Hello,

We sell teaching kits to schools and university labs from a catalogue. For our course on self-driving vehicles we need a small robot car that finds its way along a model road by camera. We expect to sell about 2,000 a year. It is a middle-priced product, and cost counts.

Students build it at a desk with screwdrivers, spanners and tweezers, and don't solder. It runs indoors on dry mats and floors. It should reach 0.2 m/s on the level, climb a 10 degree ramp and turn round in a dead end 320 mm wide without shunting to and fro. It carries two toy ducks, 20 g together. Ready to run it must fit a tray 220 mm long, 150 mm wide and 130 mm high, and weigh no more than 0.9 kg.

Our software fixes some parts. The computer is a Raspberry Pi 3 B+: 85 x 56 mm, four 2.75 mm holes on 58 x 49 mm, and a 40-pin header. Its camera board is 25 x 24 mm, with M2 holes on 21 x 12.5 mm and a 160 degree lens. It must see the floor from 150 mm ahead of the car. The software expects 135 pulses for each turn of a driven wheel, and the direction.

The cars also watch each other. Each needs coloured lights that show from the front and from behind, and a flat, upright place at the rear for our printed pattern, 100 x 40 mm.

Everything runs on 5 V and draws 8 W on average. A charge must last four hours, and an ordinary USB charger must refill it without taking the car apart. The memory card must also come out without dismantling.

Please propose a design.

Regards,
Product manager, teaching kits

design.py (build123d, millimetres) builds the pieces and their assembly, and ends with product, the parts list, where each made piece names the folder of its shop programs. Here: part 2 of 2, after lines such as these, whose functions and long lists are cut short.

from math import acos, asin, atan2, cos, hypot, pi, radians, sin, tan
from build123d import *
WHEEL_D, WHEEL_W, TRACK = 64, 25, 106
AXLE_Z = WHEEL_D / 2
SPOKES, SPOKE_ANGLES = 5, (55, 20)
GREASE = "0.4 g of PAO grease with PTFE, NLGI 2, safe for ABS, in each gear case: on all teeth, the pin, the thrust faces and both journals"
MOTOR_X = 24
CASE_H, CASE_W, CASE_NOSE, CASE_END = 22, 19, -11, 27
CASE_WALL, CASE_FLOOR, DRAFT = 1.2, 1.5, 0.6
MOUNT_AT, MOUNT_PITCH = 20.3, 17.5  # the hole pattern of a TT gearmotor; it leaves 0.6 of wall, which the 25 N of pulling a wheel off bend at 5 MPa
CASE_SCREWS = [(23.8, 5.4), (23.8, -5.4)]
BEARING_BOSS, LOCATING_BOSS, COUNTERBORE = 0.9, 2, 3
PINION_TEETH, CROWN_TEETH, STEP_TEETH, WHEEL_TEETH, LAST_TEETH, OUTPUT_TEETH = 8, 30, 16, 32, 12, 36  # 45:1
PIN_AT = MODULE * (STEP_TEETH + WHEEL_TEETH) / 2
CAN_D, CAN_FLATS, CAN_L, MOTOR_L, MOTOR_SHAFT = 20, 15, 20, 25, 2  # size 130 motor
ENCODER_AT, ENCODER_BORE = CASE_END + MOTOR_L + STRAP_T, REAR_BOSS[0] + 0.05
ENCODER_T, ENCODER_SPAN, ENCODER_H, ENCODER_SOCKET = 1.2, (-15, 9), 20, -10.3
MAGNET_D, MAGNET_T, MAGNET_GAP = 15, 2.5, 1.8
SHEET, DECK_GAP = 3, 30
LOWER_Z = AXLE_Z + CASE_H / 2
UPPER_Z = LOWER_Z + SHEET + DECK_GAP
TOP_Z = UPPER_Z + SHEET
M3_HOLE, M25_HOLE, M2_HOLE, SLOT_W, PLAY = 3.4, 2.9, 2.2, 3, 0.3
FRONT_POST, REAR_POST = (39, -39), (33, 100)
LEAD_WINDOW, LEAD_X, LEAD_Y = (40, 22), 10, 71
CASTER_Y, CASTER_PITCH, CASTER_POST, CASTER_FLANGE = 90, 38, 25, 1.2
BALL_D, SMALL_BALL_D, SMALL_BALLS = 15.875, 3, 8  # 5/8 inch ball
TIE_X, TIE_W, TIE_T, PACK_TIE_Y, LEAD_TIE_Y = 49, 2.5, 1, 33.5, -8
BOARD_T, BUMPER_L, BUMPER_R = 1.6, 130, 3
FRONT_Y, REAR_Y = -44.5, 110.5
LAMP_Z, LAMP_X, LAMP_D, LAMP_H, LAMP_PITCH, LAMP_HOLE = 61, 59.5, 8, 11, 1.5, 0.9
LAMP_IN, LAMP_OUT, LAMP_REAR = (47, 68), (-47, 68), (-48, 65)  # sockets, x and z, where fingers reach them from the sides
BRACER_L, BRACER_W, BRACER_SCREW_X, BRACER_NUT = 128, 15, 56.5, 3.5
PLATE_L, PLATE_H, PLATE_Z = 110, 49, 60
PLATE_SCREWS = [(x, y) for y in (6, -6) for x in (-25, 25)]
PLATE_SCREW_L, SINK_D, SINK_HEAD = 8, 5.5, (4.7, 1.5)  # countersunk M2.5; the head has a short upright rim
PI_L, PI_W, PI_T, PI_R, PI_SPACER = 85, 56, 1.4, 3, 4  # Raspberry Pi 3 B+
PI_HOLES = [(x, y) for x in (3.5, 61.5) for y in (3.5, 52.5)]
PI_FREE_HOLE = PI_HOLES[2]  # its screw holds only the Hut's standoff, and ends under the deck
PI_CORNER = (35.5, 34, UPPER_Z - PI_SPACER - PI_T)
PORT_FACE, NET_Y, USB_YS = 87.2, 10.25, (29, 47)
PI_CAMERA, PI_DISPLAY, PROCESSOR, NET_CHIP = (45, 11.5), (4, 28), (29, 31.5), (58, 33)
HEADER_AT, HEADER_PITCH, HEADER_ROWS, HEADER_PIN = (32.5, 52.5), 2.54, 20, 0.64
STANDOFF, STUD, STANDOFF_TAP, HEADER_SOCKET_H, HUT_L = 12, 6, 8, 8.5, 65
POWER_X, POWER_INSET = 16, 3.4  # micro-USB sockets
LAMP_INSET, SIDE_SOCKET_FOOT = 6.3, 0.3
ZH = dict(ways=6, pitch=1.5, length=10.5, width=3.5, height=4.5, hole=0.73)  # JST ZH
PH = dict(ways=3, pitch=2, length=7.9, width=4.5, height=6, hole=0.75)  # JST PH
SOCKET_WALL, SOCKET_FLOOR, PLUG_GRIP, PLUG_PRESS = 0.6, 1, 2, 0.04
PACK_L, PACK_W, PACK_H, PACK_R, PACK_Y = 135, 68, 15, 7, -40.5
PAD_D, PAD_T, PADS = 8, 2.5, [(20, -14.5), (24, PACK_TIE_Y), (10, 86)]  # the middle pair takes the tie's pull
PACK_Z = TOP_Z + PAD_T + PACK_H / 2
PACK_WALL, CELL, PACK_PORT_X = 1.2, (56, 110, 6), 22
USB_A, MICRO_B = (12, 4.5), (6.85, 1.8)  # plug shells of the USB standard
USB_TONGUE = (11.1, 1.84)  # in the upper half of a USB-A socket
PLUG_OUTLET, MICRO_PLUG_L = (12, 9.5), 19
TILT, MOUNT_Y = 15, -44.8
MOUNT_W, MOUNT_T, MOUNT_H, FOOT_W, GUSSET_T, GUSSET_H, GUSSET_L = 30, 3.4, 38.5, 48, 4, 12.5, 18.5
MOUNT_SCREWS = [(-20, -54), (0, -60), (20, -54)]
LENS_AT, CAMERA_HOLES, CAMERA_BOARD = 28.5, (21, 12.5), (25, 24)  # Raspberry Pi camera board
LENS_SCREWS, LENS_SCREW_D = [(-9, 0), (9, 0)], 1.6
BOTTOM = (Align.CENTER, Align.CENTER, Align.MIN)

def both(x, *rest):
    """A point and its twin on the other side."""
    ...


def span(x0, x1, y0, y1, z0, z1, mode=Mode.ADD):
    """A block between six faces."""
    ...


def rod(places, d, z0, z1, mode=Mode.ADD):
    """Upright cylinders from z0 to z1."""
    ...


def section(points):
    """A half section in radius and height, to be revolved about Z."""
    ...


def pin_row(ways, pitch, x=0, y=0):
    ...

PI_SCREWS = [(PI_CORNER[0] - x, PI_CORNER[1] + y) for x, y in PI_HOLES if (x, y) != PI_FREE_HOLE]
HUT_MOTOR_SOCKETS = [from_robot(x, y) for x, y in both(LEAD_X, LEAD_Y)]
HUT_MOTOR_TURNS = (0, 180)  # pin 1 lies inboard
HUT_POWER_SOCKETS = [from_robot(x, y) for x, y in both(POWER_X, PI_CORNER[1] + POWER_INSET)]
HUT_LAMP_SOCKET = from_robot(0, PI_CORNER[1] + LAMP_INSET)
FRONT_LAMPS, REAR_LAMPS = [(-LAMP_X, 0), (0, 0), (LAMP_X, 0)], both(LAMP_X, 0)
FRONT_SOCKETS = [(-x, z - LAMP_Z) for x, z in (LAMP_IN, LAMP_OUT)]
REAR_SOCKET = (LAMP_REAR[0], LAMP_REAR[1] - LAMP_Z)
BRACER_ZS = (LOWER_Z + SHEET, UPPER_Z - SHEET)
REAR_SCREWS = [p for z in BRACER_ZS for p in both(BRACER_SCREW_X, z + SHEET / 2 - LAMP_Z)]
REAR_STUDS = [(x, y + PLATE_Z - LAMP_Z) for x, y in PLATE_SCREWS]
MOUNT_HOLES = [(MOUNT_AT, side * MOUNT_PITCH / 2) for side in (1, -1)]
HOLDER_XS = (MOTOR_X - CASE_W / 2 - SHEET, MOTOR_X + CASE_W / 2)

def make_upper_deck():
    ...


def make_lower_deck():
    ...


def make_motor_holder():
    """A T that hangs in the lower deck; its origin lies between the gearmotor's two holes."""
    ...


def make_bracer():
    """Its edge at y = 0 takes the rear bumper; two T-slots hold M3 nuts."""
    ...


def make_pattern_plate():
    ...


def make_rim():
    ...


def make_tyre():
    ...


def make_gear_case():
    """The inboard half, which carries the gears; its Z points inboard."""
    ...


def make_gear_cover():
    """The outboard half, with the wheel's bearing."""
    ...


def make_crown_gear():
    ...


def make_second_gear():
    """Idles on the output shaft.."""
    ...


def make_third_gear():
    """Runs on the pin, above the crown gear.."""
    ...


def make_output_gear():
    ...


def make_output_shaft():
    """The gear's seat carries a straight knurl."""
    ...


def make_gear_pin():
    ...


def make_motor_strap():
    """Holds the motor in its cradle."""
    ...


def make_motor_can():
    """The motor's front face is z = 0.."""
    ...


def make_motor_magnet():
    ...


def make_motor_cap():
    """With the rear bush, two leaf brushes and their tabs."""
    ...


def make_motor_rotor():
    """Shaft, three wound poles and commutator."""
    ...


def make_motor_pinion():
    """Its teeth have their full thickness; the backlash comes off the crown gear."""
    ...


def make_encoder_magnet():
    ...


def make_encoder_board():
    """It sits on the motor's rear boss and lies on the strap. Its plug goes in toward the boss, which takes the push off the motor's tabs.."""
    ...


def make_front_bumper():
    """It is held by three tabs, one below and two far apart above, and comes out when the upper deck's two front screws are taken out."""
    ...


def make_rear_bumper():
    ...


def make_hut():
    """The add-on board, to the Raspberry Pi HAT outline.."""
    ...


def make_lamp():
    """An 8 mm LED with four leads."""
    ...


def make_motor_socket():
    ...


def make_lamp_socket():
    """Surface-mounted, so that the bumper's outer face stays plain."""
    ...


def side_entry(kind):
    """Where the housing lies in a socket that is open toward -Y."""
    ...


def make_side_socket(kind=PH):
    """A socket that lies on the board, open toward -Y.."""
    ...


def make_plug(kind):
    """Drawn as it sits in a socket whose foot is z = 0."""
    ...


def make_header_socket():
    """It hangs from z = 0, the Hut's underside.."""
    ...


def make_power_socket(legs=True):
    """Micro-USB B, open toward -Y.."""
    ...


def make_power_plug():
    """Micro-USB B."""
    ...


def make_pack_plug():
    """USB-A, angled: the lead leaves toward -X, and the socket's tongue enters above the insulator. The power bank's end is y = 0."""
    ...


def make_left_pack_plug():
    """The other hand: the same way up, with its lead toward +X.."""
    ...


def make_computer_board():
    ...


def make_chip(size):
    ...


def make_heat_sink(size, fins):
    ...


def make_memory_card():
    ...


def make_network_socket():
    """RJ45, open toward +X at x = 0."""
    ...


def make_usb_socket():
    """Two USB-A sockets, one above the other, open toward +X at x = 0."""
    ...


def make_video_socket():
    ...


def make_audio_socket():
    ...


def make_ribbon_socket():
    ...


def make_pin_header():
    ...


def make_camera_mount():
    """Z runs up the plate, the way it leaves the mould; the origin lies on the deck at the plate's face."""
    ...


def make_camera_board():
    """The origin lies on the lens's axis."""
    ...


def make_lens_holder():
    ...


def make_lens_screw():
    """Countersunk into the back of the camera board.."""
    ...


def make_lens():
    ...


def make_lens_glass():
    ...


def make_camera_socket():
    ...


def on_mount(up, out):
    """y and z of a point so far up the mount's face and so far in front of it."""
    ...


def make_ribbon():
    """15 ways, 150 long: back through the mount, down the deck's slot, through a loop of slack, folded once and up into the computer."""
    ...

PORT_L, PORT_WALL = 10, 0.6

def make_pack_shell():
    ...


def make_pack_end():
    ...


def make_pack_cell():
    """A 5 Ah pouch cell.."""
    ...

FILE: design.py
def make_pack_board():
    """Charger, step-up converter and protection.."""
    face = -USB_A[1] / 2 - PORT_WALL
    with BuildPart() as board:
        span(-30, 30, PACK_WALL + CELL[1], PACK_L - PACK_WALL, face - 1, face)
        span(-9, -2, 115, 122, face, face + 4)
        span(2, 7, 116, 121, face, face + 1.5)
        span(-3.8, 3.8, PACK_L - 6, PACK_L - PACK_WALL, face, face + 2.6)
    return board.part


def make_pack_socket():
    with BuildPart() as socket:
        Box(USB_A[0] + 2 * PORT_WALL, PORT_L, USB_A[1] + 2 * PORT_WALL, align=(Align.CENTER, Align.MAX, Align.CENTER))
        Box(USB_A[0], PORT_L - 1, USB_A[1] - PLUG_PRESS, align=(Align.CENTER, Align.MAX, Align.CENTER), mode=Mode.SUBTRACT)
        span(-USB_TONGUE[0] / 2, USB_TONGUE[0] / 2, 1 - PORT_L, -0.6, 0.05, 0.05 + USB_TONGUE[1])
    return socket.part


def make_pad():
    with BuildPart() as pad:
        rod([(0, 0)], PAD_D, -PAD_T, 0)
        chamfer(pad.edges().sort_by(Axis.Z)[0], 0.65)
    return pad.part


def make_tie(half, top_r):
    """A closed cable tie round this half outline (x, z, from below) and its mirror image, with its head underneath."""
    with BuildPart() as tie:
        with BuildSketch(Plane.XZ) as loop:
            Polygon(*half, *[(-x, z) for x, z in reversed(half)], align=None)
            fillet(loop.vertices().group_by(Axis.Y)[-1], top_r)
            inside = loop.sketch
            offset(amount=TIE_T)
            add(inside, mode=Mode.SUBTRACT)
        extrude(amount=TIE_W / 2, both=True)
        span(half[0][0] - 5, half[0][0] - 0.5, -2.3, 2.3, half[0][1] - 4, half[0][1])
    return tie.part


def make_pack_tie():
    """Drawn snug by hand, to about 10 N: the pads then grip with six times the pack's weight, and the deck bears 4 MPa."""
    x, top = TIE_X - SLOT_W / 2, PACK_Z + PACK_H / 2
    run, rise = x - PACK_W / 2 + PACK_R, top - PACK_R - TOP_Z
    slope = atan2(rise, run) + asin(PACK_R / hypot(run, rise))
    return make_tie([(x, UPPER_Z), (x, TOP_Z), (x - (top - TOP_Z) / tan(slope), top)], PACK_R)


def make_lead_tie():
    """Holds the two power leads and the lamp lead up, clear of the wheels."""
    x = TIE_X - SLOT_W / 2
    return make_tie([(x - 7, UPPER_Z - 6), (x, UPPER_Z - 2), (x, TOP_Z + PAD_T - TIE_T)], 1.4)


# Caster: the origin is the ball's centre.

CASTER_TOP = LOWER_Z - CASTER_POST - BALL_D / 2


def make_caster_cup():
    race = BALL_D / 2 + SMALL_BALL_D
    with BuildPart() as cup:
        with BuildSketch(Plane.XY.offset(CASTER_TOP)) as flange:
            Polygon((CASTER_PITCH / 2 + 6.5, 0), (0, 18), (-CASTER_PITCH / 2 - 6.5, 0), (0, -18), align=None)
            fillet(flange.vertices().group_by(Axis.X)[1], 12)
            fillet([v for v in flange.vertices() if abs(v.Y) < 0.1], 2.5)
        extrude(amount=-CASTER_FLANGE)
        revolve(section([(0, -3.6), (8, -3.6), (race + 0.9, 1), (race + 0.9, CASTER_TOP), (7, race + 0.9), (0, race + 0.9)]), Axis.Z)
        Sphere(BALL_D / 2 + 0.1, mode=Mode.SUBTRACT)
        with BuildSketch(Plane.XZ):
            Circle(race)
            with Locations((0, 1.5)):
                Rectangle(race, race, align=Align.MIN, mode=Mode.INTERSECT)
        revolve(axis=Axis.Z, mode=Mode.SUBTRACT)
        with Locations(*both(CASTER_PITCH / 2, 0)):
            Hole(M3_HOLE / 2)
    return cup.part


def make_ball(d):
    with BuildPart() as ball:
        Sphere(d / 2)
    return ball.part


# Fasteners

PAN_HEADS = {2: (4, 1.6), 2.2: (4.2, 1.8), 2.5: (5, 2.1), 3: (5.6, 2.4)}  # ISO 7045
NUTS = {2: (4, 1.6), 2.5: (5, 2), 3: (5.5, 2.4)}  # ISO 4032
WASHER_T = 0.5


def make_screw(d, length, point=0):
    head, high = PAN_HEADS[d]
    tip = (0.2, point) if point else (0.38 * d, 0.12 * d)
    with BuildPart() as screw:
        with BuildSketch(Plane.XZ):
            with BuildLine():
                Polyline((0, high), (0, -length), (tip[0], -length), (d / 2, tip[1] - length), (d / 2, 0), (head / 2, 0), (head / 2, 0.5 * high))
                ThreePointArc((head / 2, 0.5 * high), (0.27 * head, 0.86 * high), (0, high))
            make_face()
        revolve(axis=Axis.Z)
        with BuildSketch(Plane.XY.offset(high)):
            Rectangle(0.55 * head, 0.12 * head)
            Rectangle(0.12 * head, 0.55 * head)
        extrude(amount=-0.55 * high, mode=Mode.SUBTRACT)
    return screw.part


def make_plate_screw():
    """Countersunk M2.5. The head's face is z = 0, flush with the pattern plate."""
    head, high = SINK_HEAD[0] / 2, SINK_HEAD[1]
    with BuildPart() as screw:
        revolve(section([(0, 0), (head, 0), (head, high - head + 1.25), (1.25, high), (1.25, PLATE_SCREW_L - 0.3), (0.95, PLATE_SCREW_L), (0, PLATE_SCREW_L)]), Axis.Z)
        for size in ((2.6, 0.5), (0.5, 2.6)):
            Box(*size, 0.9, align=BOTTOM, mode=Mode.SUBTRACT)
    return screw.part


def hexagon(flats, height):
    """Hexagon bar with turned corners."""
    corner = flats / 2 / cos(pi / 6)
    cut = (corner - flats / 2) * 0.8
    with BuildPart() as bar:
        with BuildSketch():
            RegularPolygon(corner, 6)
        extrude(amount=height)
        revolve(section([(0, 0), (flats / 2 - 0.05, 0), (corner + 0.05, cut), (corner + 0.05, height - cut), (flats / 2 - 0.05, height), (0, height)]), Axis.Z, mode=Mode.INTERSECT)
    return bar.part


def make_nut(d, height=None):
    """A nut or, with a height, a spacer that is tapped through."""
    with BuildPart() as nut:
        add(hexagon(NUTS[d][0], height or NUTS[d][1]))
        Hole(d / 2)
    return nut.part


def make_lock_nut():
    """ISO 10511 M3, with a nylon insert."""
    with BuildPart() as nut:
        add(hexagon(*NUTS[3]))
        revolve(section([(0, 2.4), (2.6, 2.4), (2.6, 3.6), (2.2, 4), (0, 4)]), Axis.Z)
        Hole(1.5)
    return nut.part


def make_wave_washer():
    """DIN 137 M3, as it lies when the screw is tight."""
    with BuildPart() as washer:
        Cylinder(3.5, WASHER_T, align=BOTTOM)
        Hole(1.6)
    return washer.part


def make_standoff():
    with BuildPart() as standoff:
        add(hexagon(NUTS[2.5][0], STANDOFF))
        rod([(0, 0)], 2.5, STANDOFF, STANDOFF + STUD)
        rod([(0, 0)], 2.5, 0, STANDOFF_TAP, Mode.SUBTRACT)
    return standoff.part


def make_board_spacer():
    with BuildPart() as spacer:
        Cylinder(2.5, PI_SPACER, align=BOTTOM)
        Hole(1.35)
    return spacer.part


if __name__ == "__main__":
    FLIP = Rot(180, 0, 0)
    SIDES = (-1, 1)  # right, left
    drives = [Location(Plane((side * MOTOR_X, 0, AXLE_Z), (0, 1, 0), (side, 0, 0))) for side in SIDES]
    motors = [drive * Location(Plane((CASE_END, 0, 0), (0, 1, 0), (-1, 0, 0))) for drive in drives]
    encoders = [drive * Location(Plane((ENCODER_AT, 0, 0), (0, 0, 1), (1, 0, 0))) for drive in drives]
    shafts = [drive * Rot(0, 0, 180 + angle) for drive, angle in zip(drives, SPOKE_ANGLES)]
    wheels = [shaft * Pos(0, 0, TRACK / 2 - MOTOR_X) for shaft in shafts]
    computer = Pos(*PI_CORNER) * Rot(0, 180, 0)
    hut = computer * Pos(0, 0, STANDOFF)
    hut_face = hut * Pos(0, 0, BOARD_T)
    front = Location(Plane((0, FRONT_Y, LAMP_Z), (-1, 0, 0), (0, 1, 0)))
    rear = Location(Plane((0, REAR_Y + BOARD_T, LAMP_Z), (1, 0, 0), (0, -1, 0)))
    plate = rear * Pos(0, PLATE_Z - LAMP_Z, -STANDOFF - SHEET)
    camera = Pos(0, *on_mount(LENS_AT, 0)) * Rot(90 + TILT, 0, 0)
    camera_face = camera * Pos(0, 0, BOARD_T)
    pack = Pos(0, PACK_Y, PACK_Z)
    caster = Pos(0, CASTER_Y, BALL_D / 2)
    caster_seats = [Pos(x, y, z) * turn for z, turn in ((LOWER_Z + SHEET, Rot()), (LOWER_Z - CASTER_POST - CASTER_FLANGE, FLIP)) for x, y in both(CASTER_PITCH / 2, CASTER_Y)]
    posts = [*both(*FRONT_POST), *both(*REAR_POST)]
    camera_holes = [(x, y) for y in (CAMERA_HOLES[1] / 2, -CAMERA_HOLES[1] / 2) for x, _ in both(CAMERA_HOLES[0] / 2, 0)]
    encoder_sockets = [board * Pos(ENCODER_SOCKET, 0, ENCODER_T) * Rot(0, 0, -90) for board in encoders]
    motor_sockets = [hut_face * Pos(x, y) * Rot(0, 0, turn) for (x, y), turn in zip(HUT_MOTOR_SOCKETS, HUT_MOTOR_TURNS)]
    motor_plugs = [*[socket * side_entry(ZH) for socket in encoder_sockets], *motor_sockets]
    lamp_sockets = [*[front * Pos(x, y, BOARD_T) for x, y in FRONT_SOCKETS], rear * Pos(*REAR_SOCKET, BOARD_T) * Rot(0, 0, 180)]
    side_socket = hut_face * Pos(*HUT_LAMP_SOCKET)
    lamp_plugs = [*lamp_sockets, side_socket * side_entry(PH)]
    power_plugs = [hut_face * Pos(x, y - POWER_INSET - 0.8, 0.4 + MICRO_B[1] / 2) for x, y in HUT_POWER_SOCKETS]
    pack_ports = [pack * Pos(x, y) for x, y in both(PACK_PORT_X, PACK_L)]

    def behind_mount(y):
        return MOUNT_T - 2 * (LENS_AT + y - 2) * tan(radians(DRAFT))

    holder, bracer, rim, tyre = make_motor_holder(), make_bracer(), make_rim(), make_tyre()
    case, cover, pin, strap = make_gear_case(), make_gear_cover(), make_gear_pin(), make_motor_strap()
    crown, second, third, output, shaft = make_crown_gear(), make_second_gear(), make_third_gear(), make_output_gear(), make_output_shaft()
    can, magnet, cap, rotor, pinion = make_motor_can(), make_motor_magnet(), make_motor_cap(), make_motor_rotor(), make_motor_pinion()
    encoder, disc, lamp, pad = make_encoder_board(), make_encoder_magnet(), make_lamp(), make_pad()
    zh_socket, zh_plug, ph_socket, ph_plug = make_motor_socket(), make_plug(ZH), make_lamp_socket(), make_plug(PH)
    encoder_socket, power_socket, power_plug, pack_socket, cell = make_side_socket(ZH), make_power_socket(), make_power_plug(), make_pack_socket(), make_pack_cell()
    usb_socket, ribbon_socket, lens_screw, small_ball = make_usb_socket(), make_ribbon_socket(), make_lens_screw(), make_ball(SMALL_BALL_D)
    m3x10, m3x30, m25x14, m25x8, m2x8, tapping = make_screw(3, 10), make_screw(3, 30), make_screw(2.5, 14), make_screw(2.5, 8), make_screw(2, 8), make_screw(2.2, 13, 1.8)
    m3_nut, m25_nut, m2_nut, standoff, board_spacer = make_nut(3), make_nut(2.5), make_nut(2), make_standoff(), make_board_spacer()
    lock_nut, wave_washer, plate_screw = make_lock_nut(), make_wave_washer(), make_plate_screw()
    front_spacer, rear_spacer, caster_spacer = make_nut(3, DECK_GAP), make_nut(3, DECK_GAP - 2 * SHEET), make_nut(3, CASTER_POST)

    assembly = Compound(children=[
        Pos(0, 0, LOWER_Z) * make_lower_deck(),  # Lower deck-1
        Pos(0, 0, UPPER_Z) * make_upper_deck(),  # Upper deck-1
        *[Pos(0, REAR_Y, z) * bracer for z in BRACER_ZS],  # Bracer
        *[Pos(x, y, LOWER_Z + SHEET) * front_spacer for x, y in posts[:2]],  # Front spacer
        *[Pos(x, y, LOWER_Z + 2 * SHEET) * rear_spacer for x, y in posts[2:]],  # Rear spacer
        *[Pos(x, y, LOWER_Z) * FLIP * m3x10 for x, y in posts],  # Deck screw
        *[Pos(x, y, TOP_Z) * m3x10 for x, y in posts],  # Deck screw
        *[drive * Pos(MOUNT_AT, 0, x - MOTOR_X) * Rot(0, 0, 90 - 90 * side) * holder for drive, side in zip(drives, SIDES) for x in HOLDER_XS],  # Motor holder
        *[drive * Pos(x, y, CASE_W / 2 + SHEET) * m3x30 for drive in drives for x, y in MOUNT_HOLES],  # Motor screw
        *[drive * Pos(x, y, -CASE_W / 2 - SHEET) * FLIP * lock_nut for drive in drives for x, y in MOUNT_HOLES],  # Motor nut
        *[drive * FLIP * case for drive in drives],  # Gear case
        *[drive * cover for drive in drives],  # Gear cover
        *[drive * Pos(x, y, CASE_W / 2 - COUNTERBORE) * tapping for drive in drives for x, y in CASE_SCREWS],  # Case screw
        *[drive * Pos(PIN_AT, 0, CASE_FLOOR - CASE_W / 2) * pin for drive in drives],  # Gear pin
        *[drive * Pos(PIN_AT, 0, 0) * crown for drive in drives],  # Crown gear
        *[drive * second for drive in drives],  # Second gear
        *[drive * Pos(PIN_AT, 0, 0) * third for drive in drives],  # Third gear
        *[drive * output for drive in drives],  # Output gear
        *[place * shaft for place in shafts],  # Output shaft
        *[motor * can for motor in motors],  # Motor can
        *[motor * Rot(0, 0, turn) * magnet for motor in motors for turn in (0, 180)],  # Motor magnet
        *[motor * cap for motor in motors],  # Motor end cap
        *[motor * rotor for motor in motors],  # Motor rotor
        *[motor * pinion for motor in motors],  # Motor pinion
        *[motor * Pos(0, 0, -MOTOR_L) * Rot(0, 0, 90) * strap for motor in motors],  # Motor strap
        *[board * encoder for board in encoders],  # Encoder board
        *[board * Pos(0, 0, ENCODER_T + MAGNET_GAP) * disc for board in encoders],  # Encoder magnet
        *[place * encoder_socket for place in encoder_sockets],  # Encoder socket
        *[place * zh_socket for place in motor_sockets],  # Motor socket
        *[place * zh_plug for place in motor_plugs],  # Motor plug
        *[wheel * rim for wheel in wheels],  # Rim
        *[wheel * tyre for wheel in wheels],  # Tyre
        caster * make_caster_cup(),  # Caster cup-1
        caster * make_ball(BALL_D),  # Caster ball-1
        *[caster * Rot(0, 0, 360 * k / SMALL_BALLS) * Rot(0, 40, 0) * Pos(0, 0, (BALL_D + SMALL_BALL_D) / 2) * small_ball for k in range(SMALL_BALLS)],  # Caster bearing ball
        *[Pos(x, y, LOWER_Z - CASTER_POST) * caster_spacer for x, y in both(CASTER_PITCH / 2, CASTER_Y)],  # Caster spacer
        *[seat * wave_washer for seat in caster_seats],  # Caster washer
        *[seat * Pos(0, 0, WASHER_T) * m3x10 for seat in caster_seats],  # Caster screw
        front * make_front_bumper(),  # Front bumper-1
        rear * make_rear_bumper(),  # Rear bumper-1
        *[front * Pos(x, y) * FLIP * lamp for x, y in FRONT_LAMPS],  # Lamp
        *[rear * Pos(x, y) * FLIP * lamp for x, y in REAR_LAMPS],  # Lamp
        *[place * ph_socket for place in lamp_sockets],  # Lamp socket
        side_socket * make_side_socket(),  # Side socket-1
        *[place * ph_plug for place in lamp_plugs],  # Lamp plug
        *[rear * Pos(x, y) * FLIP * m3x10 for x, y in REAR_SCREWS],  # Bumper screw
        *[rear * Pos(x, y, BOARD_T + BRACER_NUT) * Rot(0, 0, 30) * m3_nut for x, y in REAR_SCREWS],  # Bumper nut
        plate * make_pattern_plate(),  # Pattern plate-1
        *[plate * Pos(x, y) * plate_screw for x, y in PLATE_SCREWS],  # Plate screw
        computer * make_computer_board(),  # Computer board-1
        computer * Pos(*PROCESSOR) * make_chip(14),  # Processor-1
        computer * Pos(*NET_CHIP) * make_chip(9),  # Network chip-1
        computer * Pos(PORT_FACE, NET_Y) * make_network_socket(),  # Network socket-1
        *[computer * Pos(PORT_FACE, y) * usb_socket for y in USB_YS],  # USB socket
        computer * Pos(32, 0) * make_video_socket(),  # Video socket-1
        computer * Pos(53.5, 0) * make_audio_socket(),  # Audio socket-1
        computer * Pos(10.6, POWER_INSET) * make_power_socket(False),  # Computer inlet-1
        *[computer * Pos(x, y) * ribbon_socket for x, y in (PI_CAMERA, PI_DISPLAY)],  # Ribbon socket
        computer * Pos(*HEADER_AT) * make_pin_header(),  # Pin header-1
        computer * Pos(*PROCESSOR, 1.2) * make_heat_sink(15, 6),  # Large heat sink-1
        computer * Pos(*NET_CHIP, 1.2) * make_heat_sink(10, 4),  # Small heat sink-1
        computer * Pos(12.5, PI_W / 2, -PI_T - 1.1) * make_memory_card(),  # Memory card-1
        *[Pos(x, y, UPPER_Z - PI_SPACER) * board_spacer for x, y in PI_SCREWS],  # Board spacer
        *[Pos(x, y, TOP_Z) * m25x14 for x, y in PI_SCREWS],  # Board screw
        computer * Pos(*PI_FREE_HOLE, -PI_T) * FLIP * m25x8,  # Standoff screw-1
        *[computer * Pos(x, y) * standoff for x, y in PI_HOLES],  # Standoff
        *[rear * Pos(x, y, -STANDOFF) * standoff for x, y in REAR_STUDS],  # Standoff
        *[hut_face * Pos(x, y) * m25_nut for x, y in PI_HOLES],  # Standoff nut
        *[rear * Pos(x, y, BOARD_T) * m25_nut for x, y in REAR_STUDS],  # Standoff nut
        hut * make_hut(),  # Hut-1
        hut * Pos(*HEADER_AT) * make_header_socket(),  # Header socket-1
        *[hut_face * Pos(x, y) * power_socket for x, y in HUT_POWER_SOCKETS],  # Power socket
        *[place * power_plug for place in power_plugs],  # Power plug
        Pos(0, MOUNT_Y, TOP_Z) * Rot(TILT + DRAFT, 0, 0) * make_camera_mount(),  # Camera mount-1
        *[Pos(x, y, UPPER_Z) * FLIP * m3x10 for x, y in MOUNT_SCREWS],  # Mount screw
        *[Pos(x, y, TOP_Z + SHEET) * m3_nut for x, y in MOUNT_SCREWS],  # Mount nut
        camera * make_camera_board(),  # Camera board-1
        camera_face * make_lens_holder(),  # Lens holder-1
        *[camera * Pos(x, y) * lens_screw for x, y in LENS_SCREWS],  # Lens screw
        camera_face * make_lens(),  # Lens-1
        camera_face * make_lens_glass(),  # Lens glass-1
        camera_face * make_camera_socket(),  # Camera socket-1
        *[camera_face * Pos(x, y) * Rot(0, 0, 45) * m2x8 for x, y in camera_holes],  # Camera screw
        *[camera * Pos(x, y, -behind_mount(y)) * FLIP * m2_nut for x, y in camera_holes],  # Camera nut
        make_ribbon(),  # Camera ribbon-1
        *[Pos(x, y, TOP_Z) * FLIP * pad for place in PADS for x, y in both(*place)],  # Pad
        pack * make_pack_shell(),  # Pack shell-1
        pack * make_pack_end(),  # Pack end-1
        *[pack * Pos(0, PACK_WALL, z) * cell for z in (-CELL[2] - 0.3, 0.3)],  # Pack cell
        pack * make_pack_board(),  # Pack board-1
        *[port * pack_socket for port in pack_ports],  # Pack socket
        pack_ports[0] * make_pack_plug(),  # Pack plug-1
        pack_ports[1] * make_left_pack_plug(),  # Left pack plug-1
        Pos(0, PACK_TIE_Y, 0) * make_pack_tie(),  # Pack tie-1
        Pos(0, LEAD_TIE_Y, 0) * make_lead_tie(),  # Lead tie-1
    ])

    def copies(name, *numbers):
        return [f"{name}-{n}" for n in numbers]

    def made(name, material, finish, **more):
        return {name: {"folder": name.lower().replace(" ", "_"), "material": material, "finish": finish, **more}}

    def bought(name, what, material, finish, grams, **more):
        return {name: {"bought": what, "material": material, "finish": finish, "grams": grams, **more}}

    def thread(d, pitch, z0, z1, male=False, at=(0, 0)):
        return {"male": male, "d": d, "pitch": pitch, "from": [*at, z0], "to": [*at, z1]}

    RED, YELLOW, BLUE, BLACK, WHITE = "#c4141c plastic", "#d2be14 plastic", "#55aadc plastic", "black plastic", "white plastic"
    MOTOR = "DC motor size 130, 3 to 6 V, 1 A stalled, rear shaft, 8-tooth pinion"
    COMPUTER = "Raspberry Pi 3 B+ computer 5 V 4 W"
    CAMERA = "camera module 5 MP with 160 deg fisheye lens"
    PACK = "power bank 10 Ah with protection and thermistor, two USB outputs 5 V 2.4 A"
    CASTER = "ball caster 5/8 inch, two-hole flange"
    pieces = {
        **made("Lower deck", "acrylic", RED), **made("Upper deck", "acrylic", RED), **made("Bracer", "acrylic", RED), **made("Motor holder", "acrylic", RED),
        **made("Pattern plate", "acrylic", "#8f98ac plastic"), **made("Camera mount", "ABS", "#353b42 plastic"),
        **made("Rim", "ABS", YELLOW), **made("Tyre", "rubber NR", "black rubber"),
        **made("Gear case", "ABS", BLUE), **made("Gear cover", "ABS", BLUE), **made("Motor strap", "PET", "clear", flexible=True),
        **made("Crown gear", "acetal (POM)", WHITE), **made("Second gear", "PA6", WHITE), **made("Third gear", "acetal (POM)", WHITE),
        **made("Output gear", "brass C360", "brass"), **made("Output shaft", "free-cutting steel 11SMnPb30", "steel"),
        **made("Hut", "FR4", RED), **made("Front bumper", "FR4", RED), **made("Rear bumper", "FR4", RED), **made("Encoder board", "FR4", "#14602d plastic"),
        **{name: {"bought": "ISO7045 M3x10"} for name in ("Deck screw", "Caster screw", "Bumper screw", "Mount screw")},
        **{name: {"bought": "ISO4032 M3"} for name in ("Bumper nut", "Mount nut")}, "Motor nut": {"bought": "ISO10511 M3"}, "Caster washer": {"bought": "DIN137 M3"},
        "Motor screw": {"bought": "ISO7045 M3x30"}, "Case screw": {"bought": "TAPPING 2.2x13"}, "Gear pin": {"bought": "ISO2338 2x18"},
        "Camera screw": {"bought": "ISO7045 M2x8"}, "Camera nut": {"bought": "ISO4032 M2"},
        "Board screw": {"bought": "ISO7045 M2.5x14"}, "Standoff screw": {"bought": "ISO7045 M2.5x8"}, "Standoff nut": {"bought": "ISO4032 M2.5"},
        "Pad": {"bought": "FOOT 8x2.5"},
        **bought("Front spacer", "hexagon spacer M3 x 30, tapped through", "brass C360", "brass", 4.8, threads=[thread(3, 0.5, 0, DECK_GAP)]),
        **bought("Rear spacer", "hexagon spacer M3 x 24, tapped through", "brass C360", "brass", 3.9, threads=[thread(3, 0.5, 0, DECK_GAP - 2 * SHEET)]),
        **bought("Caster spacer", "hexagon spacer M3 x 25, tapped through", "brass C360", "brass", 4, threads=[thread(3, 0.5, 0, CASTER_POST)]),
        **bought("Standoff", "nylon hexagon standoff M2.5 x 12 + 6", "PA6", WHITE, 0.3, threads=[thread(2.5, 0.45, 0, STANDOFF_TAP), thread(2.5, 0.45, STANDOFF, STANDOFF + STUD, True)]),
        **bought("Board spacer", "nylon spacer 2.7 x 5 x 4", "PA6", WHITE, 0.1),
        **bought("Plate screw", "nylon countersunk screw M2.5 x 8", "PA6", WHITE, 0.05, threads=[thread(2.5, 0.45, SINK_HEAD[1], PLATE_SCREW_L, True)]),
        **bought("Motor can", MOTOR, "steel DC01", "zinc steel", 6), **bought("Motor magnet", MOTOR, "ferrite", "dark grey paint", 1.9),
        **bought("Motor end cap", MOTOR, "PA6", BLACK, 1.3), **bought("Motor rotor", MOTOR, "copper", "copper", 6.5), **bought("Motor pinion", MOTOR, "brass C360", "brass", 0.4),
        **bought("Encoder magnet", "six-pole encoder magnet disc 15 x 2.5, bore 2", "ferrite", "dark grey plastic", 1.6),
        **bought("Encoder socket", "JST S6B-ZR socket, 6 ways, 1 A", "PA6", WHITE, 0.25),
        **bought("Caster cup", CASTER, "steel DC01", "zinc steel", 18), **bought("Caster ball", CASTER, "bearing steel 100Cr6", "chrome", 16.4),
        **bought("Caster bearing ball", CASTER, "bearing steel 100Cr6", "chrome", 0.11),
        **bought("Lamp", "addressable RGB LED 8 mm APA106, 5 V 0.3 W", "acrylic", "#d5deea plastic", 0.7),
        **bought("Motor socket", "JST B6B-ZR socket, 6 ways, 1 A", "PA6", WHITE, 0.2), **bought("Motor plug", "JST ZHR-6 plug, 6 ways, 1 A", "PA6", WHITE, 0.15),
        **bought("Lamp socket", "JST B3B-PH-SM4 socket, 3 ways, 2 A", "PA6", BLACK, 0.2), **bought("Side socket", "JST S3B-PH-K socket, 3 ways, 2 A", "PA6", BLACK, 0.25),
        **bought("Lamp plug", "JST PHR-3 plug, 3 ways, 2 A", "PA6", BLACK, 0.15),
        **bought("Header socket", "header socket 2 x 20, 2.54 pitch", "PBT-GF30", BLACK, 3.5),
        **bought("Power socket", "micro-USB B socket, 3 A", "stainless steel 304", "steel", 0.3),
        **bought("Power plug", "micro-USB B plug of a USB lead, 2.4 A", "PVC", BLACK, 2),
        **bought("Pack plug", "right-angled USB-A plug of a USB lead, 2.4 A", "PVC", BLACK, 4), **bought("Left pack plug", "left-angled USB-A plug of a USB lead, 2.4 A", "PVC", BLACK, 4),
        **bought("Computer board", COMPUTER, "FR4", "#14602d plastic", 17), **bought("Processor", COMPUTER, "copper", "steel", 1.2), **bought("Network chip", COMPUTER, "bakelite", BLACK, 0.2),
        **bought("Network socket", COMPUTER, "steel DC01", "steel", 6), **bought("USB socket", COMPUTER, "steel DC01", "steel", 5.5),
        **bought("Video socket", COMPUTER, "steel DC01", "steel", 2), **bought("Audio socket", COMPUTER, "PA6", BLACK, 0.8), **bought("Computer inlet", COMPUTER, "steel DC01", "steel", 0.3),
        **bought("Ribbon socket", COMPUTER, "PA6", WHITE, 0.6), **bought("Pin header", COMPUTER, "PBT-GF30", BLACK, 2.5),
        **bought("Large heat sink", "self-adhesive heat sink 15 x 15 x 6", "aluminium 6063-T6", "aluminium", 2), **bought("Small heat sink", "self-adhesive heat sink 10 x 10 x 6", "aluminium 6063-T6", "aluminium", 0.9),
        **bought("Memory card", "microSD card 32 GB", "ABS", BLACK, 0.3),
        **bought("Camera board", CAMERA, "FR4", "#2c3036 plastic", 2.5), **bought("Lens screw", CAMERA, "steel DC01", "blackened steel", 0.07, threads=[thread(LENS_SCREW_D, 0.35, 0.7, 4, True)]),
        **bought("Lens holder", CAMERA, "ABS", "#2c3036 plastic", 0.9, threads=[thread(12, 0.5, 0, 8.5), *[thread(LENS_SCREW_D, 0.35, 0, 3.5, at=at) for at in LENS_SCREWS]]),
        **bought("Lens", CAMERA, "aluminium 6061-T6", "#2c3036 paint", 2, threads=[thread(12, 0.5, 3, 9.5, True)]), **bought("Lens glass", CAMERA, "glass", "#3a3034 plastic", 1.8), **bought("Camera socket", CAMERA, "PA6", WHITE, 0.5),
        **bought("Camera ribbon", "flat flexible cable, 15 ways, 150 long", "PET", WHITE, 1.2, flexible=True),
        **bought("Pack shell", PACK, "ABS", "#24262b plastic", 27), **bought("Pack end", PACK, "ABS", "#24262b plastic", 1), **bought("Pack cell", PACK, "aluminium", "aluminium", 95),
        **bought("Pack board", PACK, "FR4", BLACK, 6), **bought("Pack socket", PACK, "steel DC01", "steel", 1.3),
        **bought("Pack tie", "cable tie 2.5 x 250", "PA6", BLACK, 0.7, flexible=True), **bought("Lead tie", "cable tie 2.5 x 250", "PA6", BLACK, 0.7, flexible=True),
    }

    def put(names, way, travel=40):
        return {"put": [names] if isinstance(names, str) else names, "from": list(way), "travel": travel}

    def lead(d, finish, start, points, end):
        """A cable on the chassis that leaves along `start` and arrives along `end`."""
        steps = [(Vector(b) - Vector(a)).normalized() for a, b in zip(points, points[1:])]
        ways = [start, *[tuple((a + b).normalized()) for a, b in zip(steps, steps[1:])], end]
        return {"d": d, "finish": finish, "through": [["chassis", list(point), list(way)] for point, way in zip(points, ways)]}

    def wires(d, colours, start, rows, end):
        """Wires side by side. Each row is a point of their middle line and the step from one wire to the next."""
        return [lead(d, f"{colour} plastic", start, [tuple(Vector(point) + step * k) for point, step in rows], end) for (k, _), colour in zip(pin_row(len(colours), 1), colours)]

    UP, DOWN, AHEAD, BEHIND = (0, 0, 1), (0, 0, -1), (0, -1, 0), (0, 1, 0)
    LENS_WAY = (0, -cos(radians(TILT)), -sin(radians(TILT)))
    bodies, joints, couples, drive_list, joins, order, cables = {"chassis": ["Lower deck-1"]}, [], [], [], [], [], []

    for n, side, hand in ((1, -1, "right"), (2, 1, "left")):
        out, inward, pair = (side, 0, 0), (-side, 0, 0), (2 * n - 1, 2 * n)
        wheel, third_gear, second_gear, crown_gear, motor_rotor = (f"{hand} {name}" for name in ("wheel", "third gear", "second gear", "crown gear", "rotor"))
        bodies |= {wheel: [f"Output shaft-{n}", f"Output gear-{n}", f"Rim-{n}", f"Tyre-{n}"], third_gear: [f"Third gear-{n}"], second_gear: [f"Second gear-{n}"],
                   crown_gear: [f"Crown gear-{n}"], motor_rotor: [f"Motor rotor-{n}", f"Motor pinion-{n}", f"Encoder magnet-{n}"]}
        joints += [{"name": name, "type": "hinge", "on": "chassis", "moves": name, "at": [side * MOTOR_X, y, AXLE_Z], "axis": axis} for name, y, axis in (
            (wheel, 0, [1, 0, 0]), (third_gear, PIN_AT, [1, 0, 0]), (second_gear, 0, [1, 0, 0]), (crown_gear, PIN_AT, [1, 0, 0]), (motor_rotor, CASE_END, [0, 1, 0]))]
        couples += [
            {"follows": third_gear, "drive": wheel, "ratio": -OUTPUT_TEETH / LAST_TEETH, "between": [f"Third gear-{n}", f"Output gear-{n}"]},
            {"follows": second_gear, "drive": third_gear, "ratio": -WHEEL_TEETH / STEP_TEETH, "between": [f"Second gear-{n}", f"Third gear-{n}"]},
            {"follows": crown_gear, "drive": second_gear, "ratio": -WHEEL_TEETH / STEP_TEETH, "between": [f"Crown gear-{n}", f"Second gear-{n}"]},
            {"follows": motor_rotor, "drive": crown_gear, "ratio": side * CROWN_TEETH / PINION_TEETH, "between": [f"Motor pinion-{n}", f"Crown gear-{n}"]}]
        drive_list.append({"joint": wheel, "by": [f"Motor can-{n}", f"Motor rotor-{n}"], "rated": 0.03, "peak": 0.078, "speed": 540, "brake": False})
        joins.append([f"Tyre-{n}", f"Rim-{n}", "press"])  # its beads are stretched 2.5% onto the seat
        joins += [[f"Gear pin-{n}", f"Gear case-{n}", "press"], [f"Output gear-{n}", f"Output shaft-{n}", "press"], [f"Rim-{n}", f"Output shaft-{n}", "press"],
                  [f"Motor strap-{n}", f"Gear case-{n}", "snap"], [f"Motor strap-{n}", f"Gear cover-{n}", "snap"], [f"Encoder magnet-{n}", f"Motor rotor-{n}", "press"],
                  [f"Encoder board-{n}", f"Motor end cap-{n}", "solder"], [f"Encoder socket-{n}", f"Encoder board-{n}", "solder"], [f"Motor socket-{n}", "Hut-1", "solder"],
                  [f"Power socket-{n}", "Hut-1", "solder"], [f"Power plug-{n}", f"Power socket-{n}", "press"]]
        order += [
            {"group": f"{hand} output", "steps": [{"put": [f"Output shaft-{n}"]}, put(f"Output gear-{n}", inward, 20)]},
            {"group": f"{hand} encoder", "steps": [{"put": [f"Encoder board-{n}"]}, put(f"Encoder socket-{n}", BEHIND, 10)]},
            {"group": f"{hand} gearmotor", "steps": [
                {"put": [f"Gear case-{n}"]}, put(f"Gear pin-{n}", out, 25), put(f"Crown gear-{n}", out, 25),
                put([f"Motor can-{n}", *copies("Motor magnet", *pair), f"Motor end cap-{n}", f"Motor rotor-{n}", f"Motor pinion-{n}"], out, 25),
                put(f"Second gear-{n}", out, 25), put(f"Third gear-{n}", out, 25), put(f"@{hand} output", out, 25),  # each is greased as it goes in
                put(f"Gear cover-{n}", out, 25), put(copies("Case screw", *pair), out, 20), put(f"Motor strap-{n}", BEHIND),
                put(f"@{hand} encoder", BEHIND, 20), put(f"Encoder magnet-{n}", BEHIND, 10), put(f"Motor plug-{n}", inward, 10)]},
            {"group": f"{hand} wheel", "steps": [{"put": [f"Rim-{n}"]}, put(f"Tyre-{n}", out)]}]

    joins += [
        *[[f"Motor plug-{n}", f"Encoder socket-{n}", "press"] for n in (1, 2)], *[[f"Motor plug-{n + 2}", f"Motor socket-{n}", "press"] for n in (1, 2)],
        ["Pack plug-1", "Pack socket-1", "press"], ["Left pack plug-1", "Pack socket-2", "press"],
        *[[f"Lamp-{n}", "Front bumper-1", "solder"] for n in (1, 2, 3)], *[[f"Lamp-{n}", "Rear bumper-1", "solder"] for n in (4, 5)],
        ["Lamp socket-1", "Front bumper-1", "solder"], ["Lamp socket-2", "Front bumper-1", "solder"], ["Lamp socket-3", "Rear bumper-1", "solder"], ["Side socket-1", "Hut-1", "solder"],
        *[[f"Lamp plug-{n}", f"Lamp socket-{n}", "press"] for n in (1, 2, 3)], ["Lamp plug-4", "Side socket-1", "press"],
        ["Header socket-1", "Hut-1", "solder"], ["Header socket-1", "Pin header-1", "press"], ["Memory card-1", "Computer board-1", "press"],
        ["Pin header-1", "Computer board-1", "solder"], ["Ribbon socket-1", "Computer board-1", "solder"], ["Camera socket-1", "Camera board-1", "solder"],
        ["Large heat sink-1", "Processor-1", "glue"], ["Small heat sink-1", "Network chip-1", "glue"],
        ["Camera ribbon-1", "Camera socket-1", "press"], ["Camera ribbon-1", "Ribbon socket-1", "press"],
        *[[f"Pad-{n}", "Upper deck-1", "glue"] for n in range(1, 2 * len(PADS) + 1)],
        ["Pack tie-1", "Pack shell-1", "tie"], ["Pack tie-1", "Upper deck-1", "tie"], ["Lead tie-1", "Upper deck-1", "tie"]]

    order += [
        {"group": "front bumper", "steps": [{"put": ["Front bumper-1"]}, put(copies("Lamp socket", 1, 2), BEHIND, 10), put(copies("Lamp", 1, 2, 3), AHEAD, 10)]},
        {"group": "rear bumper", "steps": [
            {"put": ["Rear bumper-1"]}, put("Lamp socket-3", AHEAD, 10), put(copies("Lamp", 4, 5), BEHIND, 10), put(copies("Standoff", 5, 6, 7, 8), BEHIND, 15),
            put(copies("Standoff nut", 5, 6, 7, 8), AHEAD, 10), put(copies("Bumper screw", 1, 2, 3, 4), BEHIND, 15), put(copies("Bumper nut", 1, 2, 3, 4), AHEAD, 10),
            put("Bracer-1", DOWN, 10)]},  # its T-slots slide over the lower nuts, and their screws are drawn tight
        {"group": "hut", "steps": [{"put": ["Hut-1"]}, put([*copies("Power socket", 1, 2), *copies("Motor socket", 1, 2), "Side socket-1"], DOWN, 10), put("Header socket-1", UP, 10)]},
        {"group": "computer", "steps": [
            {"put": ["Computer board-1", "Processor-1", "Network chip-1", "Network socket-1", *copies("USB socket", 1, 2), "Video socket-1", "Audio socket-1", "Computer inlet-1", *copies("Ribbon socket", 1, 2), "Pin header-1"]},
            put(["Large heat sink-1", "Small heat sink-1"], DOWN, 20), put("Memory card-1", (1, 0, 0), 20), put("Standoff-3", DOWN, 20), put("Standoff screw-1", UP, 15)]},
        {"group": "camera", "steps": [
            {"put": ["Camera mount-1"]}, put(["Camera board-1", "Lens holder-1", *copies("Lens screw", 1, 2), "Lens-1", "Lens glass-1", "Camera socket-1"], LENS_WAY, 30),
            put(copies("Camera screw", 1, 2, 3, 4), LENS_WAY, 20), put(copies("Camera nut", 1, 2, 3, 4), [-v for v in LENS_WAY], 10)]},
        {"group": "upper deck", "steps": [
            {"put": ["Upper deck-1"]}, put("@camera", UP, 20), put(copies("Mount screw", 1, 2, 3), DOWN, 15), put(copies("Mount nut", 1, 2, 3), UP, 8),
            put(copies("Board screw", 1, 2, 3), UP, 15), put(copies("Board spacer", 1, 2, 3), DOWN, 15), put("@computer", DOWN, 20), put(copies("Standoff", 1, 2, 4), DOWN, 20),
            {"put": ["Camera ribbon-1"], "in_place": "threaded"}, put("@hut", DOWN, 20), put(copies("Standoff nut", 1, 2, 3, 4), DOWN, 10),
            put([*copies("Power plug", 1, 2), "Lamp plug-4"], AHEAD, 10), put(copies("Pad", *range(1, 2 * len(PADS) + 1)), UP, 10),
            {"put": ["Lead tie-1"], "in_place": "tied"}]},
        {"put": ["Lower deck-1"]}, put(copies("Motor holder", 1, 2, 3, 4), UP),
        put("@right gearmotor", DOWN), put(copies("Motor screw", 1, 2), (-1, 0, 0)), put(copies("Motor nut", 1, 2), (1, 0, 0), 6),
        put("@left gearmotor", DOWN), put(copies("Motor screw", 3, 4), (1, 0, 0)), put(copies("Motor nut", 3, 4), (-1, 0, 0), 6),
        put(copies("Caster washer", 1, 2), UP, 5), put(copies("Caster screw", 1, 2), UP, 15), put(copies("Caster spacer", 1, 2), DOWN, 15),
        put(["Caster cup-1", "Caster ball-1", *copies("Caster bearing ball", *range(1, SMALL_BALLS + 1))], DOWN, 20),
        put(copies("Caster washer", 3, 4), DOWN, 5), put(copies("Caster screw", 3, 4), DOWN, 15),
        put(copies("Deck screw", 1, 2, 3, 4), DOWN, 15), put("@rear bumper", UP, 15), put([*copies("Front spacer", 1, 2), *copies("Rear spacer", 1, 2)], UP, 15),
        put("Bracer-2", UP, 15),  # over the upper nuts, whose screws then fix it to the rear bumper
        put("@front bumper", UP, 15),  # one hand steadies it by an end while the other lowers the deck; no lead joins the two decks yet
        put("@upper deck", UP, 60), put(copies("Deck screw", 5, 6, 7, 8), UP, 15),
        put(copies("Motor plug", 3, 4), DOWN, 20), put(copies("Lamp plug", 1, 2), BEHIND, 8), put("Lamp plug-3", AHEAD, 8),  # through the lower deck's window, and from the open sides
        put("Pattern plate-1", BEHIND, 15), put(copies("Plate screw", 1, 2, 3, 4), BEHIND, 15),
        put("@right wheel", (-1, 0, 0)), put("@left wheel", (1, 0, 0)),
        put(["Pack shell-1", "Pack end-1", *copies("Pack cell", 1, 2), "Pack board-1", *copies("Pack socket", 1, 2)], UP),
        {"put": ["Pack tie-1"], "in_place": "tied"}, put(["Pack plug-1", "Left pack plug-1"], BEHIND, 15)]

    # The circuits as planned: those of the Hut and the encoder boards are still to be laid out, and the Hut's firmware to be written.
    # Computer rail: 5 V 2.4 A from the power bank's left output, by a USB lead to the Hut's J2, through fuse F1 (2 A) and header pins 2 and 4 to the computer, which feeds the camera by its ribbon.
    # Drive rail: 5 V 2.4 A from the right output, by a USB lead to J3 and fuse F2 (2 A); it feeds the H-bridge (two motors, 0.85 A each stalled) and the five lamps (0.3 A).
    # Logic rail: 3.3 V 0.05 A from the Hut's regulator, for its controller and both encoders.
    # Motors and encoders: H-bridge channels A (right) and B (left) and header inputs, by six wires each from J4 and J5. Two Hall latches a side give 135 periods a wheel turn, in quadrature.
    # Stall: each encoder's A line also goes to the Hut's controller. It switches off a motor that has run for 1 s at under half the speed asked (4 J of heat, 0.5 K),
    # and both when the computer has sent nothing for 0.5 s.
    # Lamps: three wires from J6 to the front bumper, and three from there to the rear bumper.
    # Stop: there is no button. The computer lets go of the H-bridge's standby pin, or the drive lead is pulled. There are no brakes and no fan.
    HUT_FACE_Z = PI_CORNER[2] - STANDOFF - BOARD_T
    POWER_Z, POWER_END = HUT_FACE_Z - 0.4 - MICRO_B[1] / 2, PI_CORNER[1] - 0.8 - MICRO_PLUG_L
    POWER_LEAD = [(PACK_PORT_X + PLUG_OUTLET[0], PACK_Y + PACK_L + PLUG_OUTLET[1], PACK_Z), (45, 100, 88.5), (54, 90, 85), (60, 77, 78.5), (60, 62, 72), (56.5, 41, 70.5),
                  (51, 21, 71), (43.5, 3, 72), (40.5, -11.5, 73), (33, -21.5, 70), (24, -22.5, 64.5), (16.5, -15, 59.5), (POWER_X, 4, 56), (POWER_X, POWER_END, POWER_Z)]
    plug = ZH["height"] + PLUG_GRIP
    # x, y, z and the twist of the row of wires, with a loop of slack to unplug it
    MOTOR_LEAD = [(MOTOR_X + ENCODER_SOCKET - SIDE_SOCKET_FOOT - plug, ENCODER_AT + ENCODER_T + ZH["width"] / 2, AXLE_Z, 0), (3, 60, 32, 0), (4, 66, 31, 35), (7.5, 73, 31, 75),
                  (LEAD_X, 77, 37, 90), (LEAD_X, 72.5, 44.5, 90), (LEAD_X, LEAD_Y, HUT_FACE_Z - plug, 90)]
    plug = PH["height"] + PLUG_GRIP
    # x, y, z, and the pitch and slant of the row of wires. The lead from the Hut hangs in the lead tie, with its free plug at the deck's left edge
    FRONT_LEAD = [(0, PI_CORNER[1] + LAMP_INSET - SIDE_SOCKET_FOOT - plug, HUT_FACE_Z - PH["width"] / 2, PH["pitch"], 0), (0.5, 20, 55, 1.4, 5), (5, 8, 58.5, 1.4, 35), (14, 0, 68, 1.4, 45),
                  (20, LEAD_TIE_Y, 73, 1.4, 35), (27, -17.5, 74.3, 1.4, 45), (37, -24, 73.5, 1.4, 60), (45, -29, 69.5, 1.6, 35), (LAMP_IN[0], FRONT_Y + BOARD_T + plug, LAMP_IN[1], PH["pitch"], 0)]
    # The lead between the bumpers is woven through the upper deck, which relieves its plugs; its contacts are pushed into them after threading
    REAR_LEAD = [(LAMP_OUT[0], FRONT_Y + BOARD_T + plug, LAMP_OUT[1], PH["pitch"], 0), (-46.5, -27.5, 68.5, 1.4, -10), (-46, -21.5, 72.5, 1.4, -35), (-46, -20, 77.5, 1.4, -45),
                 (-46, -18, 82.5, 1.4, -30), (-46, -11, 85, 1.3, 0), (-47, 15, 84.3, 1.3, 0), (-48, 41, 83.7, 1.3, 0), (-48, 47, 82.2, 1.5, 25), (-47.7, 50, 78, 1.6, 42),
                 (-47.5, 53, 74, 1.5, 28), (-46.5, 59, 73.2, 1.3, 0), (-44.5, 70, 73.6, 1.3, 0), (-45, 88, 73.8, 1.3, 0), (-46.5, 93.5, 70.8, 1.4, 0), (-47.5, 97.5, 66.5, 1.7, 0), (LAMP_REAR[0], REAR_Y - plug, LAMP_REAR[1], PH["pitch"], 0)]
    MOTOR_WIRES, LAMP_WIRES = ("red", "black", "blue", "green", "yellow", "white"), ("black", "red", "dark grey")
    for side in SIDES:
        cables.append(lead(3.5, "black rubber", (side, 0, 0), [(side * x, y, z) for x, y, z in POWER_LEAD], BEHIND))
        cables += wires(0.9, MOTOR_WIRES, (-side, 0, 0), [((side * x, y, z), Vector(0, 0, side * ZH["pitch"]).rotate(Axis.Y, twist)) for x, y, z, twist in MOTOR_LEAD], UP)
    for rows, way in ((FRONT_LEAD, AHEAD), (REAR_LEAD, BEHIND)):
        cables += wires(1.2, LAMP_WIRES, way, [((x, y, z), Vector(pitch, 0, 0).rotate(Axis.Z, slant)) for x, y, z, pitch, slant in rows], way)

    product = {
        "name": "Duckiebot DB19",
        "yearly": 2000,
        "pieces": pieces,
        "bodies": {**bodies, "caster ball": ["Caster ball-1"]},
        "joins": joins,
        "joints": [*joints, {"name": "caster", "type": "ball", "on": "chassis", "moves": "caster ball", "at": [0, CASTER_Y, BALL_D / 2], "axis": [1, 0, 0], "range": [-180, 180]}],
        "couples": couples,
        "drives": drive_list,
        "rolls": {"along": [0, -1, 0], "wheels": [["right wheel", "Tyre-1"], ["left wheel", "Tyre-2"], ["caster.turn", "Caster ball-1"]]},
        "tools": [{"on": "Pack shell-1", "at": [0, PACK_Y + PACK_L / 2, PACK_Z + PACK_H / 2], "payload_kg": 0.02}],  # two toy ducks
        "cables": cables,
        "order": order,
        "show": [{"light": True, "seconds": 0.5}, {"move": {"roll": 300}, "seconds": 2}, {"move": {"roll": -150}, "seconds": 2.5}, {"move": {"roll": 0}, "seconds": 1}],
        "spec": {"grams": 750,
                 "size": [133, 197, 117], "volts": 5, "watts": 8, "run_hours": 4, "grease": GREASE},
    }
